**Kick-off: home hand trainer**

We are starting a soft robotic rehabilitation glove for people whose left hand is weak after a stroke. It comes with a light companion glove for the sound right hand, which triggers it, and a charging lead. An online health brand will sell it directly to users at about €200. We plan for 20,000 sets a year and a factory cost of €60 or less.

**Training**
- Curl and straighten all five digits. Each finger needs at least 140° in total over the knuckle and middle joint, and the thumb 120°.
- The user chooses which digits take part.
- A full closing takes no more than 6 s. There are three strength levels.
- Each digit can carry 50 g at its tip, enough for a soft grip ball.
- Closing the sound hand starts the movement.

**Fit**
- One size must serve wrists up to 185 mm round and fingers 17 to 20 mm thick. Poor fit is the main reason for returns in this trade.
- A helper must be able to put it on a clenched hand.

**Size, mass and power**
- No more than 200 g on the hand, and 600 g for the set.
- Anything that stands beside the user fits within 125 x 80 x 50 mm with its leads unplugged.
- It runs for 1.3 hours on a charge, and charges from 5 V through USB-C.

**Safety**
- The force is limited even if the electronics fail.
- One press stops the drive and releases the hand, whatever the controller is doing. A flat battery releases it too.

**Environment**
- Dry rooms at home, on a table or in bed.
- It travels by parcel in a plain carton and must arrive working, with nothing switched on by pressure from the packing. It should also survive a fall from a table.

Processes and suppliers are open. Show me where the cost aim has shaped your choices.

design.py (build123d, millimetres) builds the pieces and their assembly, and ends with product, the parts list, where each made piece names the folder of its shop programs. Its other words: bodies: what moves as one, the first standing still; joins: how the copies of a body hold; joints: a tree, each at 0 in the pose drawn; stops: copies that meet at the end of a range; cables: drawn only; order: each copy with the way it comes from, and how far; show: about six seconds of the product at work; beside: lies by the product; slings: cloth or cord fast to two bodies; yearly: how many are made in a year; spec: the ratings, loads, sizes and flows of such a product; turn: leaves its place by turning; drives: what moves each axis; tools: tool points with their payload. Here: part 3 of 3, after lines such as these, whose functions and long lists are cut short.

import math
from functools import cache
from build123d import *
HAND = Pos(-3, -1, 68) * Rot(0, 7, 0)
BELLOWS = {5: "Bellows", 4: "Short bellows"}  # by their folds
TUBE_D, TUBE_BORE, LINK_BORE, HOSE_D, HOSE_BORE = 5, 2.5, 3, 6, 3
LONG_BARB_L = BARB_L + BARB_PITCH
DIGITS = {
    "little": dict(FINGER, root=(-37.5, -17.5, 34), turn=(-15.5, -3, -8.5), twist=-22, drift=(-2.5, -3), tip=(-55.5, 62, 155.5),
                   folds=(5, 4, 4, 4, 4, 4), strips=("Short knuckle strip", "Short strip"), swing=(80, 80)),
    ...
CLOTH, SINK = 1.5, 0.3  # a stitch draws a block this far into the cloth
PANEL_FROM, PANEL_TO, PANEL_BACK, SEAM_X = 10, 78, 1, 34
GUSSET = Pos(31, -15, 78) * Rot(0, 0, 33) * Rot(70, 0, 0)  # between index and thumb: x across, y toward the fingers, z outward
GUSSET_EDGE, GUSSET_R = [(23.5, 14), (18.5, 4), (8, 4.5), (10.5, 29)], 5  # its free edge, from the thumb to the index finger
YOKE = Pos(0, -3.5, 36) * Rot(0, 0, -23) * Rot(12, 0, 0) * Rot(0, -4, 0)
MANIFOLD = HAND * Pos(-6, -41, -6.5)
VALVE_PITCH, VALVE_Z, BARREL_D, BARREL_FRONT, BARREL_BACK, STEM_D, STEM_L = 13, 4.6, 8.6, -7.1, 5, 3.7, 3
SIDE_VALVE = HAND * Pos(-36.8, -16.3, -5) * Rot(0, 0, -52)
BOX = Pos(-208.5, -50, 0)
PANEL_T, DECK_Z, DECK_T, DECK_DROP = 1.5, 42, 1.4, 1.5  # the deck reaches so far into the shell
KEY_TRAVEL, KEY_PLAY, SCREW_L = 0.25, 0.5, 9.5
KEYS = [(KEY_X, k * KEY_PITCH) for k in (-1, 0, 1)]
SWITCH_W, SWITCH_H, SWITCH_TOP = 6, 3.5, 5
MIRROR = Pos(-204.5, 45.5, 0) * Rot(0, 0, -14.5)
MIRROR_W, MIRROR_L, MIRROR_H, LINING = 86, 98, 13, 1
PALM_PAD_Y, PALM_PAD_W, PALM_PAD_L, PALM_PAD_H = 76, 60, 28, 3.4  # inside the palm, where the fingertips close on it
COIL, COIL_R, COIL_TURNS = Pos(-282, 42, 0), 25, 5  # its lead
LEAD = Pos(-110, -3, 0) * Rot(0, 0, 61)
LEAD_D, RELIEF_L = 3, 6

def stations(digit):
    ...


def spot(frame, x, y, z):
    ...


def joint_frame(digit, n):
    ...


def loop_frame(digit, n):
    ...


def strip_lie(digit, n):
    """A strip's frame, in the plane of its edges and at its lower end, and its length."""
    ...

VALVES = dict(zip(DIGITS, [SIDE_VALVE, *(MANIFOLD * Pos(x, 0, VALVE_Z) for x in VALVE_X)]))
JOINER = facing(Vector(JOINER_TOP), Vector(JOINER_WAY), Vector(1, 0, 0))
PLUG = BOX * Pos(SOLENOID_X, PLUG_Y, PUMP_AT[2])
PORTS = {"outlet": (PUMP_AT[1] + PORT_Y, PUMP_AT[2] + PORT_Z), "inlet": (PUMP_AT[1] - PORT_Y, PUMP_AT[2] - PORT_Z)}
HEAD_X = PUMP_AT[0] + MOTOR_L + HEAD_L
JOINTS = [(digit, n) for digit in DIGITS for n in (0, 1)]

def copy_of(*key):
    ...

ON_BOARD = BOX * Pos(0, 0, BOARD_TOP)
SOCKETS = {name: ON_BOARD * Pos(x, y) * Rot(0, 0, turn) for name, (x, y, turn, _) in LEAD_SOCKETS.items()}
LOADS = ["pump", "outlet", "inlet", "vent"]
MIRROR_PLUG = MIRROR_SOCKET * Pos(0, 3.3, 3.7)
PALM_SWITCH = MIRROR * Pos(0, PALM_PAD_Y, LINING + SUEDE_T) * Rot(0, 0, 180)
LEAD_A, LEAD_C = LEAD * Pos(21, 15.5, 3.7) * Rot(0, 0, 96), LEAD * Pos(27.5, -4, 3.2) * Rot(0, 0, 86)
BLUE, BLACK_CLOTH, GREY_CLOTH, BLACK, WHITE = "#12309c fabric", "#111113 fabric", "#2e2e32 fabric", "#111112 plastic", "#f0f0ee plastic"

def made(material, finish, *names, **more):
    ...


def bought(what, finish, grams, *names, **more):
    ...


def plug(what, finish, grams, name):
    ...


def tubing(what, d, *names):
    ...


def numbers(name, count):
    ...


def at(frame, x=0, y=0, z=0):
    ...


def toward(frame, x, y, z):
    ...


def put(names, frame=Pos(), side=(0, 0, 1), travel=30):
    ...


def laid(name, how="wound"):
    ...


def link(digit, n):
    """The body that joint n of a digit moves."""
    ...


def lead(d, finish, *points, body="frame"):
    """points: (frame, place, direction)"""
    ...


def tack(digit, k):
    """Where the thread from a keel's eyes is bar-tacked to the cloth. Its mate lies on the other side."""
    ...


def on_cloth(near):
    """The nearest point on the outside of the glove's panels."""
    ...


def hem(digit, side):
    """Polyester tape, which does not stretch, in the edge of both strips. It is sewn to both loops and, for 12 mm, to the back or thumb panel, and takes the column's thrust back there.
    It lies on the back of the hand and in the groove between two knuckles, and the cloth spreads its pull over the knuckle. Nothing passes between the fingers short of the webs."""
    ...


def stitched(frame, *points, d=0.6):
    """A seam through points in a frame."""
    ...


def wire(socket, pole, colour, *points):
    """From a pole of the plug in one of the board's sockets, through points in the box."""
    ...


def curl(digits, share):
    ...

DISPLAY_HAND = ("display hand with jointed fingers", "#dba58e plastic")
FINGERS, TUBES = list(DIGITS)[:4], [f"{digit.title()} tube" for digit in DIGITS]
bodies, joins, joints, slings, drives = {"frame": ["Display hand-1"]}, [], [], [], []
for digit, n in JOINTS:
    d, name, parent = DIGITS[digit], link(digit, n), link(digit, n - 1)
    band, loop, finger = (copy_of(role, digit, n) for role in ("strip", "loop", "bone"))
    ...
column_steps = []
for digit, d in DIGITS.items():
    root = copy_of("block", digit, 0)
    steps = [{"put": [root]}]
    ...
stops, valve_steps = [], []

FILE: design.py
for n, (digit, frame) in enumerate(VALVES.items(), 1):
    name, body, dial, cock, seals = f"{digit} valve", f"Valve body-{n}", f"Valve dial-{n}", f"Valve plug-{n}", [f"Valve seal-{2 * n - 1}", f"Valve seal-{2 * n}"]
    tube = f"{digit.title()} tube-1"
    bodies[name] = [cock, *seals, f"Port seal-{n}", f"Valve clip-{n}"]
    joins += [[dial, body, "glue"], [tube, body, "press"], [tube, copy_of("block", digit, 0), "press"], [body, "Manifold-1" if n > 1 else "Saddle-1", "glue"]]
    joints.append({"name": name, "type": "hinge", "on": "frame", "moves": name, "at": at(frame), "axis": toward(frame, 0, -1, 0), "range": [0, 90], "holds_by": [seals[0], body]})
    stops += [{"joint": name, "at": angle, "between": [cock, dial]} for angle in (0, 90)]
    valve_steps += [{"group": f"plug {n}", "steps": [{"put": [cock]}, *[put(seal, frame, (0, 1, 0), 14) for seal in seals], put(f"Port seal-{n}", frame, (-1, 0, 0), 5)]},
                    {"group": name, "steps": [{"put": [body]}, put(dial, frame, (0, -1, 0), 6), put(f"@plug {n}", frame, (0, -1, 0), 20), put(f"Valve clip-{n}", frame, (0, 0, 1), 7)]}]

for n, (name, (x, y)) in enumerate(zip(["power", "mode", "level"], KEYS), 1):
    cap, pin, case = f"Key-{n}", f"Switch plunger-{n}", f"Key switch-{n}"
    bodies[f"{name} switch"], bodies[f"{name} key"] = [pin], [cap]
    joins.append([case, "Board-1", "solder"])
    joints += [{"name": f"{name} switch", "type": "slide", "on": "frame", "moves": f"{name} switch", "at": at(ON_BOARD, x, y, SWITCH_H), "axis": [0, 0, -1], "range": [0, KEY_TRAVEL], "holds_by": [pin, case]},
               {"name": f"{name} key", "type": "slide", "on": f"{name} switch", "moves": f"{name} key", "at": at(BOX, x, y, DECK_Z + DECK_T / 2), "axis": [0, 0, 1], "range": [0, KEY_PLAY]}]
    stops += [{"joint": f"{name} switch", "at": KEY_TRAVEL, "between": [pin, case]}, {"joint": f"{name} key", "at": 0, "between": [cap, pin]}, {"joint": f"{name} key", "at": KEY_PLAY, "between": [cap, "Lid-1"]}]

product = {
    "name": "Soft robotic rehabilitation glove",
    "yearly": 20000,
    "pieces": {
        **bought(*DISPLAY_HAND, 210, "Display hand", prop=True),
        **bought(*DISPLAY_HAND, 4, *[f"{digit.title()} phalanx" for digit in DIGITS], prop=True),
        **bought(*DISPLAY_HAND, 6, *[f"{digit.title()} tip" for digit in DIGITS], prop=True),
        **made("fabric", BLUE, "Back panel", "Thumb panel", "Web gusset", "Palm strap", "Palm tab", "Sleeve", "Short sleeve"),
        **made("fabric", BLUE, *[name for d in DIGITS.values() for name in d["strips"]]),  # knit that stretches one way
        **made("leather", BLACK_CLOTH, "Yoke"),  # microfibre suede, which does not stretch under the root blocks' thrust
        **made("rubber CR", BLACK_CLOTH, "Cuff", "Cuff tab"),  # neoprene, faced with loop cloth
        **made("fabric", "#2850c4 fabric", "Wrist strap"),
        **made("ABS", BLACK, "Manifold", "Manifold cover", "Saddle", "Valve body", "Shell", "Air block"),
        **made("ABS", BLACK, "Root block", "Thumb root", "Collar", "Tip cap"),
        **made("PVC", BLACK, *BELLOWS.values(), flexible=True),  # soft, 80 Shore A and about 15 MPa, with a polymeric plasticiser that does not creep into the ABS
        **made("rubber NBR", "black rubber", "Port seal"),
        **made("ABS", WHITE, "Valve dial"),
        **made("acetal (POM)", WHITE, "Valve plug"),
        **made("acetal (POM)", BLACK, "Hose joiner", "Hose plug"),
        **made("ABS", "#c9cbce paint", "Lid", "Foot rim"),
        **made("ABS", "#9a9ea4 plastic", "Key"),
        **made("PC", "#454b53 plastic", "Top panel"),
        **made("FR4", "green", "Board"),
        **made("foam", "dark grey foam", "Pump foam", "Solenoid tape", "Cell pad", "Cell tape", "Plug cushion"),
        **made("fabric", GREY_CLOTH, "Mirror back", "Finger stall", "Little stall", "Thumb stall", "Thumb gusset"),
        **made("leather", GREY_CLOTH, "Mirror palm", "Palm pad"),  # microfibre suede
        **tubing("silicone tube 5 x 2.5, 70 Shore A", TUBE_D, *TUBES, "Feed tube", "Supply tail"),
        **tubing("silicone tube 5 x 3, 70 Shore A", TUBE_D, "Pump tube", "Pressure tube", "Suction tube"),
        **tubing("silicone hose 6 x 3, 70 Shore A", HOSE_D, "Hose"),
        "Valve seal": {"bought": "ORING 2.5x1.5"},
        "Plug seal": {"bought": "ORING 3.5x1.5"},
        "Valve clip": {"bought": "DIN6799 3.2"},
        **{name: {"bought": f"TAPPING 2.2x{SCREW_L}"} for name in ("Case screw", "Board screw")},
        "Rubber foot": {"bought": "FOOT 8x2"},
        **bought("370 diaphragm air pump 3.7 V 2.5 W, 2.5 L/min, +120 / -60 kPa", "zinc steel", 62, "Pump"),
        **bought("3-way solenoid air valve 3.7 V 0.75 W, +120 / -60 kPa", "zinc steel", 13, "Solenoid"),
        **bought("normally open solenoid vent valve 3.7 V 0.3 W, +120 / -60 kPa", "zinc steel", 7, "Vent valve"),
        **bought("digital gauge pressure sensor -100 to 100 kPa, I2C, 2.5 to 5.5 V 2 mA", BLACK, 1, "Pressure sensor"),
        **bought("air relief valve 100 kPa", "brass", 1.5, "Relief valve"),
        **bought("Li-ion cell 18650 3.7 V 2400 mAh with protection circuit and thermistor", "#2f6fc0 plastic", 47, "Cell"),
        **bought("tact switch 6 x 6 x 5, 3.5 N", "black plastic", 0.15, "Key switch", "Switch plunger"),
        **bought("JST S2B-PH-K socket", WHITE, 0.2, "Lead socket"),
        **bought("JST PHR-2 plug", WHITE, 0.1, "Lead plug"),
        **bought("JST S3B-PH-K socket", WHITE, 0.3, "Cell socket"),
        **bought("JST PHR-3 plug", WHITE, 0.1, "Cell plug"),
        **bought("JST S4B-PH-K socket", WHITE, 0.4, "Sensor socket"),
        **bought("JST PHR-4 plug", WHITE, 0.1, "Sensor plug"),
        **bought("USB-A socket", "chrome", 2, "Mirror socket"),
        **plug("USB-A plug with lead", BLACK, 12, "Mirror plug"),
        **bought("flat membrane switch 40 x 16, 5 V 50 mA", BLACK, 2, "Palm switch"),
        **plug("USB-A plug with charging lead", WHITE, 12, "Charger plug"),
        **plug("USB-C plug", WHITE, 2, "Box plug"),
        **bought("cable tie", WHITE, 0.2, "Lead tie"),
    },
    "bodies": bodies,

    "joins": joins + [
        # The cuff's tab, the wrist strap, the palm tab and the finger loops are sewn at one end and close with hook and loop at the other.
        # The cuff and the loops are drawn tight. Electric plugs are held by their contacts' springs, not by a press fit
        ["Back panel-1", "Thumb panel-1", "sew"], ["Palm strap-1", "Back panel-1", "sew"], ["Palm tab-1", "Thumb panel-1", "sew"], ["Yoke-1", "Back panel-1", "sew"],
        ["Web gusset-1", "Back panel-1", "sew"], ["Web gusset-1", "Thumb panel-1", "sew"],
        ["Cuff-1", "Back panel-1", "sew"], ["Cuff tab-1", "Cuff-1", "sew"], ["Wrist strap-1", "Cuff-1", "sew"], ["Cuff-1", "Display hand-1", "clamp"],
        ["Saddle-1", "Cuff-1", "sew"], ["Saddle-1", "Manifold cover-1", "glue"], ["Manifold cover-1", "Manifold-1", "weld"], ["Feed tube-1", "Valve body-1", "press"],
        ["Feed tube-1", "Manifold-1", "press"], ["Supply tail-1", "Manifold-1", "press"], ["Supply tail-1", "Manifold cover-1", "press"], ["Supply tail-1", "Hose joiner-1", "press"],
        ["Hose-1", "Hose joiner-1", "press"], ["Hose-1", "Hose plug-1", "press"], ["Hose plug-1", "Shell-1", "snap"], ["Plug cushion-1", "Air block-1", "glue"],
        ["Foot rim-1", "Shell-1", "glue"], ["Top panel-1", "Lid-1", "glue"], *[[foot, "Shell-1", "glue"] for foot in numbers("Rubber foot", 4)],
        ["Pump foam-1", "Pump-1", "glue"], ["Cell pad-1", "Cell-1", "glue"], ["Cell tape-1", "Cell-1", "glue"], ["Cell tape-1", "Shell-1", "glue"],
        *[["Solenoid tape-1", name, "glue"] for name in numbers("Solenoid", 2)],
        *[[f"Pump tube-{n}", other, "press"] for n in (1, 2) for other in ("Pump-1", f"Solenoid-{n}")],
        *[[tube, other, "press"] for n, tube in enumerate(["Pressure tube-1", "Suction tube-1"], 1) for other in ("Air block-1", f"Solenoid-{n}")],
        ["Air block-1", "Shell-1", "glue"], ["Relief valve-1", "Air block-1", "glue"], ["Vent valve-1", "Air block-1", "glue"], ["Pressure sensor-1", "Air block-1", "glue"],
        *[[socket, "Board-1", "solder"] for socket in [*numbers("Lead socket", 4), "Cell socket-1", "Sensor socket-1", "Mirror socket-1"]],
        *[[f"Lead plug-{n}", f"Lead socket-{n}", "press"] for n in (1, 2, 3, 4)], ["Cell plug-1", "Cell socket-1", "press"],
        ["Sensor plug-1", "Sensor socket-1", "press"], ["Mirror plug shell-1", "Mirror socket-1", "press"],
        ["Mirror palm-1", "Mirror back-1", "sew"], ["Palm switch-1", "Mirror palm-1", "glue"],
        *[["Thumb gusset-1", name, "sew"] for name in ("Mirror palm-1", "Mirror back-1", "Thumb stall-1")], ["Thumb stall-1", "Mirror back-1", "sew"], ["Palm pad-1", "Mirror palm-1", "sew"],
        *[[name, half, "sew"] for name in [*numbers("Finger stall", 3), "Little stall-1"] for half in ("Mirror palm-1", "Mirror back-1")],
    ],
    "joints": joints,
    "stops": stops,
    "slings": slings,
    "drives": drives,
    "tools": [{"on": copy_of("block", digit, len(DIGITS[digit]["folds"])), "at": at(loop_frame(digit, 1)), "payload_kg": 0.05} for digit in DIGITS],
    # Rails: USB-C gives 5 V, 0.7 A, to the charger. The cell gives VBAT, 3.7 V, 1.2 A at most, through its protection circuit and a 2 A resettable fuse; socket BT1, with its thermistor.
    # The charger's ship mode, set after the factory's last test, keeps the cell off VBAT until USB-C first gives 5 V. Nothing in a parcel can switch the box on.
    # The power key toggles the latch U3, whose switches Q5 and Q6 make VRUN from VBAT. The controller and all loads hang on VRUN, so the key cuts the drives whatever the controller does.
    # Their gates ramp through R22, C5 and C7, which keeps the inrush under 0.7 A, and U3 has its own filtered supply behind R23 and C8.
    # Pump, 0.65 A: MOSFET Q1, socket J4.
    # Pressure sensor, 2 mA: socket J3, on the controller's I2C bus. Closing ends at 40, 60 or 80 kPa, by the level, and opening at -40 kPa, two thirds of the pump's vacuum.
    # Whatever the sensor reads, the controller stops the pump after 10 s.
    # It ends training at a cell voltage, still to be found by test, above which a closing takes no more than 6 s.
    # Outlet and inlet solenoids, 0.2 A each: Q2 and Q3, sockets J5 and J6. Both on: the hand closes. Both off: it opens.
    # Vent valve, 0.08 A: Q4, socket J7. Without current it opens the glove to the room, from pressure and from suction alike.
    # Palm switch: the USB-A socket J2, past the TVS array D9, to a port of the controller.
    "cables": [
        *[tack(digit, k) for digit in DIGITS for k in range(1, len(stations(digit)))],
        stitched(Pos(), *[on_cloth(spot(HAND, SEAM_X + 2 + 0.5 * k + (-1) ** k, -13, z)) for k, z in enumerate(range(50, PANEL_TO - 5, 2))]),
        *[hem(digit, side) for digit in DIGITS for side in (-1, 1)],
        stitched(HAND * GUSSET * Pos(0, 0, CLOTH / 2), *FilletPolyline(*GUSSET_EDGE, radius=GUSSET_R).wire().positions([k / 14 for k in range(15)]), d=CLOTH + 0.4),
        # Each lead in the box has a loop of slack, so that it can be unplugged with the lid lifted clear.
        *[wire("pump", pole, colour, ((-42 + k, -4, 37), (0, -1, 0)), ((-32, -22 + k, 37), (1, 0, 0)), ((-14, -23 + k, 37), (1, 0, 0)), ((-9, -25 + k, 32), (0, -0.2, -1)), ((-14, -26 + k, 27), (-1, 0, 0)),
               ((-40, -21 + k / 2, 29 + k), (-1, 0.2, 0)), ((-48, -17 - k, 27), (-0.3, 0.6, -0.6)), ((-47, tag, 21.5), (0, 0.3, -1))) for pole, (colour, k, tag) in enumerate([("red", 0, -2.3), ("black", 1.6, -17.3)])],
        *[wire("cell", pole, colour, ((-36.5, 23 - k, 31), (0.3, 0.3, -1)), ((-28, 28 - k, 25), (1, 0, -0.2)), ((-17, 28 - k, 23.5), (1, 0, -0.3)), ((-13, 28 - k, 19.5), (0, 0, -1)), ((-18, 27 - k, 17.5), (-1, -0.1, 0.2)),
               ((-41, 21 - k / 2, 22.5 + k), (-1, -0.3, 0)), ((-48, 17 - k, 19), (0, -0.4, -1)), ((-45, 15 - k, 15), (1, 0, -0.3))) for pole, (colour, k) in enumerate([("red", 0), ("black", 1.3), ("white", 2.6)])],
        *[wire("outlet", pole, "red", ((1 + k, -18, 35), (0, -1, -0.4)), ((-2 + k, -28, 24), (0, -0.2, -1)), ((k, -28.5, 11), (0.5, 0, -1)), ((10, -28, 7 + k), (1, 0, 0)), ((20, -25 + k, 19), (0.4, 0.3, 1)),
               ((27.6, -22 + k, 23.7), (1, 0, 0))) for pole, k in enumerate((0, 2))],
        *[wire("inlet", pole, "blue", ((14 + k, -20, 35), (0.2, -1, -0.4)), ((21 + k, -29, 30), (0.3, -0.2, -1)), ((21 + k, -27, 20.5), (0, 1, -0.6)), ((21 + k, -14, 18), (0, 1, 0)),
               ((24, -4 - k, 15.6), (1, 0.3, -0.3)), ((28.9, -4 - k, 14.6), (1, 0, -0.2))) for pole, k in enumerate((0, 2))],
        *[wire("vent", pole, "yellow", ((-7 + k, -18, 39), (0.1, -1, 0.2)), ((6, -28 + k, 39), (1, 0, 0)), ((31, -26 + k, 39), (1, 0.2, -0.2)), ((43 - k, -17, 28), (0.2, 1, -0.7)),
               ((45 - k, -4, 18.5), (0, 1, -0.2)), ((45 - k, 4.8, 17.5), (0, 1, 0))) for pole, k in enumerate((0, 2))],
        *[wire("sensor", pole, colour, ((23 + 2 * pole, -26.5, 33.8), (0, 0, -1)), ((21 + k, -22, 30.5), (-0.5, 1, 0)), ((14 + k, -8, 29.5), (-0.5, 1, -0.1)), ((8 + k, 7 - k / 2, 28.5), (0, 1, 0)),
               ((18, 22 - k, 29.5), (1, 0.1, 0.1)), ((25.5, 22 - k, 26.5), (0, 0, -1))) for pole, (colour, k) in enumerate([("red", 0), ("green", 1.2), ("white", 2.4), ("black", 3.6)])],
        # The mirror glove's lead, 1 m long, lies coiled behind the box. It enters at the cuff, and is sewn into the seam on the little finger's side, which takes its pull
        *[lead(1.6, "black rubber", (MIRROR_PLUG, (core, 22, 0), (0, 1, 0)), (COIL, (48, -COIL_R - core, 22), (-1, 0.1, -0.4)),
               *[(COIL * Rot(0, 0, -90 * k), (0, -COIL_R - core, 9.5 - 0.43 * k), (-1, 0, 0)) for k in range(4 * COIL_TURNS - 1)],
               (MIRROR, (-40, -6 - core, 3), (1, 0, 0.1)), (MIRROR, (-20, 5 - core, 4), (1, 0, 0)), (MIRROR, (27, 5 - core, 4), (1, 0, 0)),
               *[(MIRROR, (36.5 + core, y, 4.2), (0, 1, 0)) for y in (14.5, PALM_PAD_Y - 6.5)],
               (PALM_SWITCH, (-30, -core, 1.4), (1, 0, 0)), (PALM_SWITCH, (-20, -core, 1.2), (1, 0, 0))) for core in (-0.8, 0.8)],
        lead(LEAD_D, WHITE, (LEAD_C, (0, 20, 0), (0, 1, 0)), *[(LEAD, p, along) for p, along in [
            ((0, -2, 4.8), (-1, 0, 0)), ((-24, -7, 1.6), (-1, 0, 0)), ((-37.5, 0, 1.6), (0, 1, 0)), ((-24, 7, 1.6), (1, 0, 0)), ((0, 0.8, 7), (1, 0, 0.4)),
            ((18, -2, 15), (1, 0, 0.6)), ((25, 3, 22.5), (-0.2, 0.7, 0.7)), ((14, 6, 20), (-1, -0.1, -0.7)), ((0, 0, 10), (-1, -0.2, -0.4)), ((-24, -6, 7), (-1, 0, -0.1)),
            ((-37, 1, 6.5), (0, 1, 0)), ((-24, 10.5, 5), (1, 0.1, 0))]], (LEAD_A, (0, 22, 0), (0, -1, 0))),
    ],
    "order": [
        {"put": ["Display hand-1"]}, *[put(copy_of("bone", *joint), joint_frame(*joint)) for joint in JOINTS],
        *[laid(copy_of("loop", *joint)) for joint in JOINTS],
        laid("Cuff-1"), laid("Cuff tab-1"),
        put("Back panel-1", HAND, (0, -1, 0), 50), put("Thumb panel-1", HAND, (1, 0, 0), 40), put("Palm strap-1", HAND, (0, 1, 0), 40), put("Palm tab-1", HAND, (0, 1, 0), 40),
        put("Yoke-1", HAND * YOKE, (0, -1, 0), 50), put("Saddle-1", HAND, (-0.4, -1, 0), 30),
        *[put(copy_of("strip", *joint), strip_lie(*joint)[0], (0, -1, 0), 20) for joint in JOINTS], put("Web gusset-1", HAND * GUSSET, travel=20),
        *column_steps,
        *[put(f"@{digit} column", stations(digit)[2], (0, -1, 0), 40) for digit in DIGITS],
        *valve_steps,
        {"group": "manifold", "steps": [{"put": ["Manifold-1"]}, put("Manifold cover-1", MANIFOLD, (0, 1, 0), 10), *[put(f"@{digit} valve", MANIFOLD, travel=12) for digit in list(DIGITS)[1:]]]},
        put("@manifold", MANIFOLD, (0, -1, 0), 30), put("@little valve", SIDE_VALVE, travel=STEM_L + LONG_BARB_L + 0.5), laid("Feed tube-1", "threaded"),
        *[laid(f"{name}-1", "threaded") for name in [*TUBES, "Supply tail"]], put("Hose joiner-1", JOINER, travel=LONG_BARB_L + 1), laid("Wrist strap-1"),
        {"group": "air set", "steps": [
            {"put": ["Solenoid-2"]}, put("Solenoid tape-1"), put("Solenoid-1"), put(["Pressure tube-1", "Suction tube-1"], side=(0, 1, 0), travel=10),
            put("Air block-1", side=(0, 1, 0), travel=10), put("Relief valve-1"), put("Vent valve-1", side=(1, 0, 0), travel=8),
            put("Pressure sensor-1", side=(-1, 0, 0), travel=8), put("Plug cushion-1", side=(0, 1, 0), travel=10),
            put(numbers("Pump tube", 2), side=(-1, 0, 0), travel=10), put("Pump-1", side=(-1, 0, 0), travel=10), put("Pump foam-1", side=(-1, 0, 0))]},
        {"group": "board", "steps": [
            {"put": ["Board-1"]}, *[put([f"Key switch-{n}", f"Switch plunger-{n}"]) for n in (1, 2, 3)], put([*numbers("Lead socket", 4), "Cell socket-1", "Sensor socket-1"]), put("Mirror socket-1", side=(0, 0, -1))]},
        {"group": "lid", "steps": [
            {"put": ["Lid-1"]}, put(numbers("Key", 3), side=(0, 0, -1), travel=40), put("@board", side=(0, 0, -1), travel=40), put(numbers("Board screw", 4), side=(0, 0, -1)),
            *[put(copy, SOCKETS[name], (0, -1, 0), 5.5) for copy, name in zip([*numbers("Lead plug", 4), "Sensor plug-1", "Cell plug-1"], [*LOADS, "sensor", "cell"])]]},
        {"group": "box", "steps": [
            {"put": ["Shell-1"]}, put("Foot rim-1", side=(0, 0, -1), travel=10), put("@air set", travel=45), put("Cell tape-1", travel=45), put("Cell-1", travel=45), put("Cell pad-1"), put("@lid", travel=45),
            put(numbers("Case screw", 4), side=(0, 0, -1)), put(numbers("Rubber foot", 4), side=(0, 0, -1), travel=10), put("Top panel-1", travel=10)]},
        put("@box", travel=60),
        {"group": "hose plug", "steps": [{"put": ["Hose plug-1"]}, put("Plug seal-1", side=(0, -1, 0), travel=6)]},
        {**put("@hose plug", side=(0, 1, 0), travel=12), "turn": {"at": at(PLUG), "axis": [0, 1, 0], "angle": 90}},
        laid("Hose-1", "threaded"), put(["Mirror plug-1", "Mirror plug shell-1"], side=(0, 1, 0), travel=14),
        {"group": "mirror glove", "steps": [
            {"put": ["Mirror palm-1"]}, put("Palm switch-1", PALM_SWITCH), put("Palm pad-1", PALM_SWITCH), put("Mirror back-1", MIRROR, (0, -1, 0), MIRROR_L + 2),
            put("Thumb gusset-1", MIRROR, (-1, 0, 0)), put("Thumb stall-1", MIRROR),
            *[put(name, MIRROR, (0, 1, 0)) for name in [*numbers("Finger stall", 3), "Little stall-1"]]]},
        put("@mirror glove"), put(["Charger plug-1", "Charger plug shell-1"]), put(["Box plug-1", "Box plug shell-1"]), laid("Lead tie-1", "tied"),
    ],
    "show": [
        {"move": {"power switch": KEY_TRAVEL}, "seconds": 0.2},
        {"move": {"power switch": 0, **curl(DIGITS, 0)}, "seconds": 0.7},
        {"move": curl(DIGITS, 0.82), "seconds": 1.7},
        {"move": curl(DIGITS, 0.05), "seconds": 1.3},
        {"move": {f"{digit} valve": 90 for digit in FINGERS[:3]}, "seconds": 0.6},
        {"move": {**curl(["index"], 0.85), **curl(["thumb"], 0.87)}, "seconds": 1.5},
        {"move": {**{link(*joint): 0 for joint in JOINTS}, **{f"{digit} valve": 0 for digit in FINGERS[:3]}}, "seconds": 1.1},
    ],
    "beside": ["Charger plug-1", "Box plug-1", "Mirror back-1"],
    "spec": {
        "grams": 500,
        "loads": [{"in": "Manifold-1", "bar": 1}, {"on": "Tip cap-3", "newtons": 17, "way": toward(stations("middle")[-1], 0, 0, 1), "at": at(stations("middle")[-1])}],
        "volts": 3.7, "watts": 4, "run_hours": 1.3,
        "flows": [{"of": "air", "bar": 1, "in": at(BOX, HEAD_X + 3, *PORTS["outlet"]), "out": at(stations(digit)[-1]), "open": {f"{digit} valve": 0}, "shut": {f"{digit} valve": 90}, "bore": 1.2} for digit in DIGITS],
    },
}
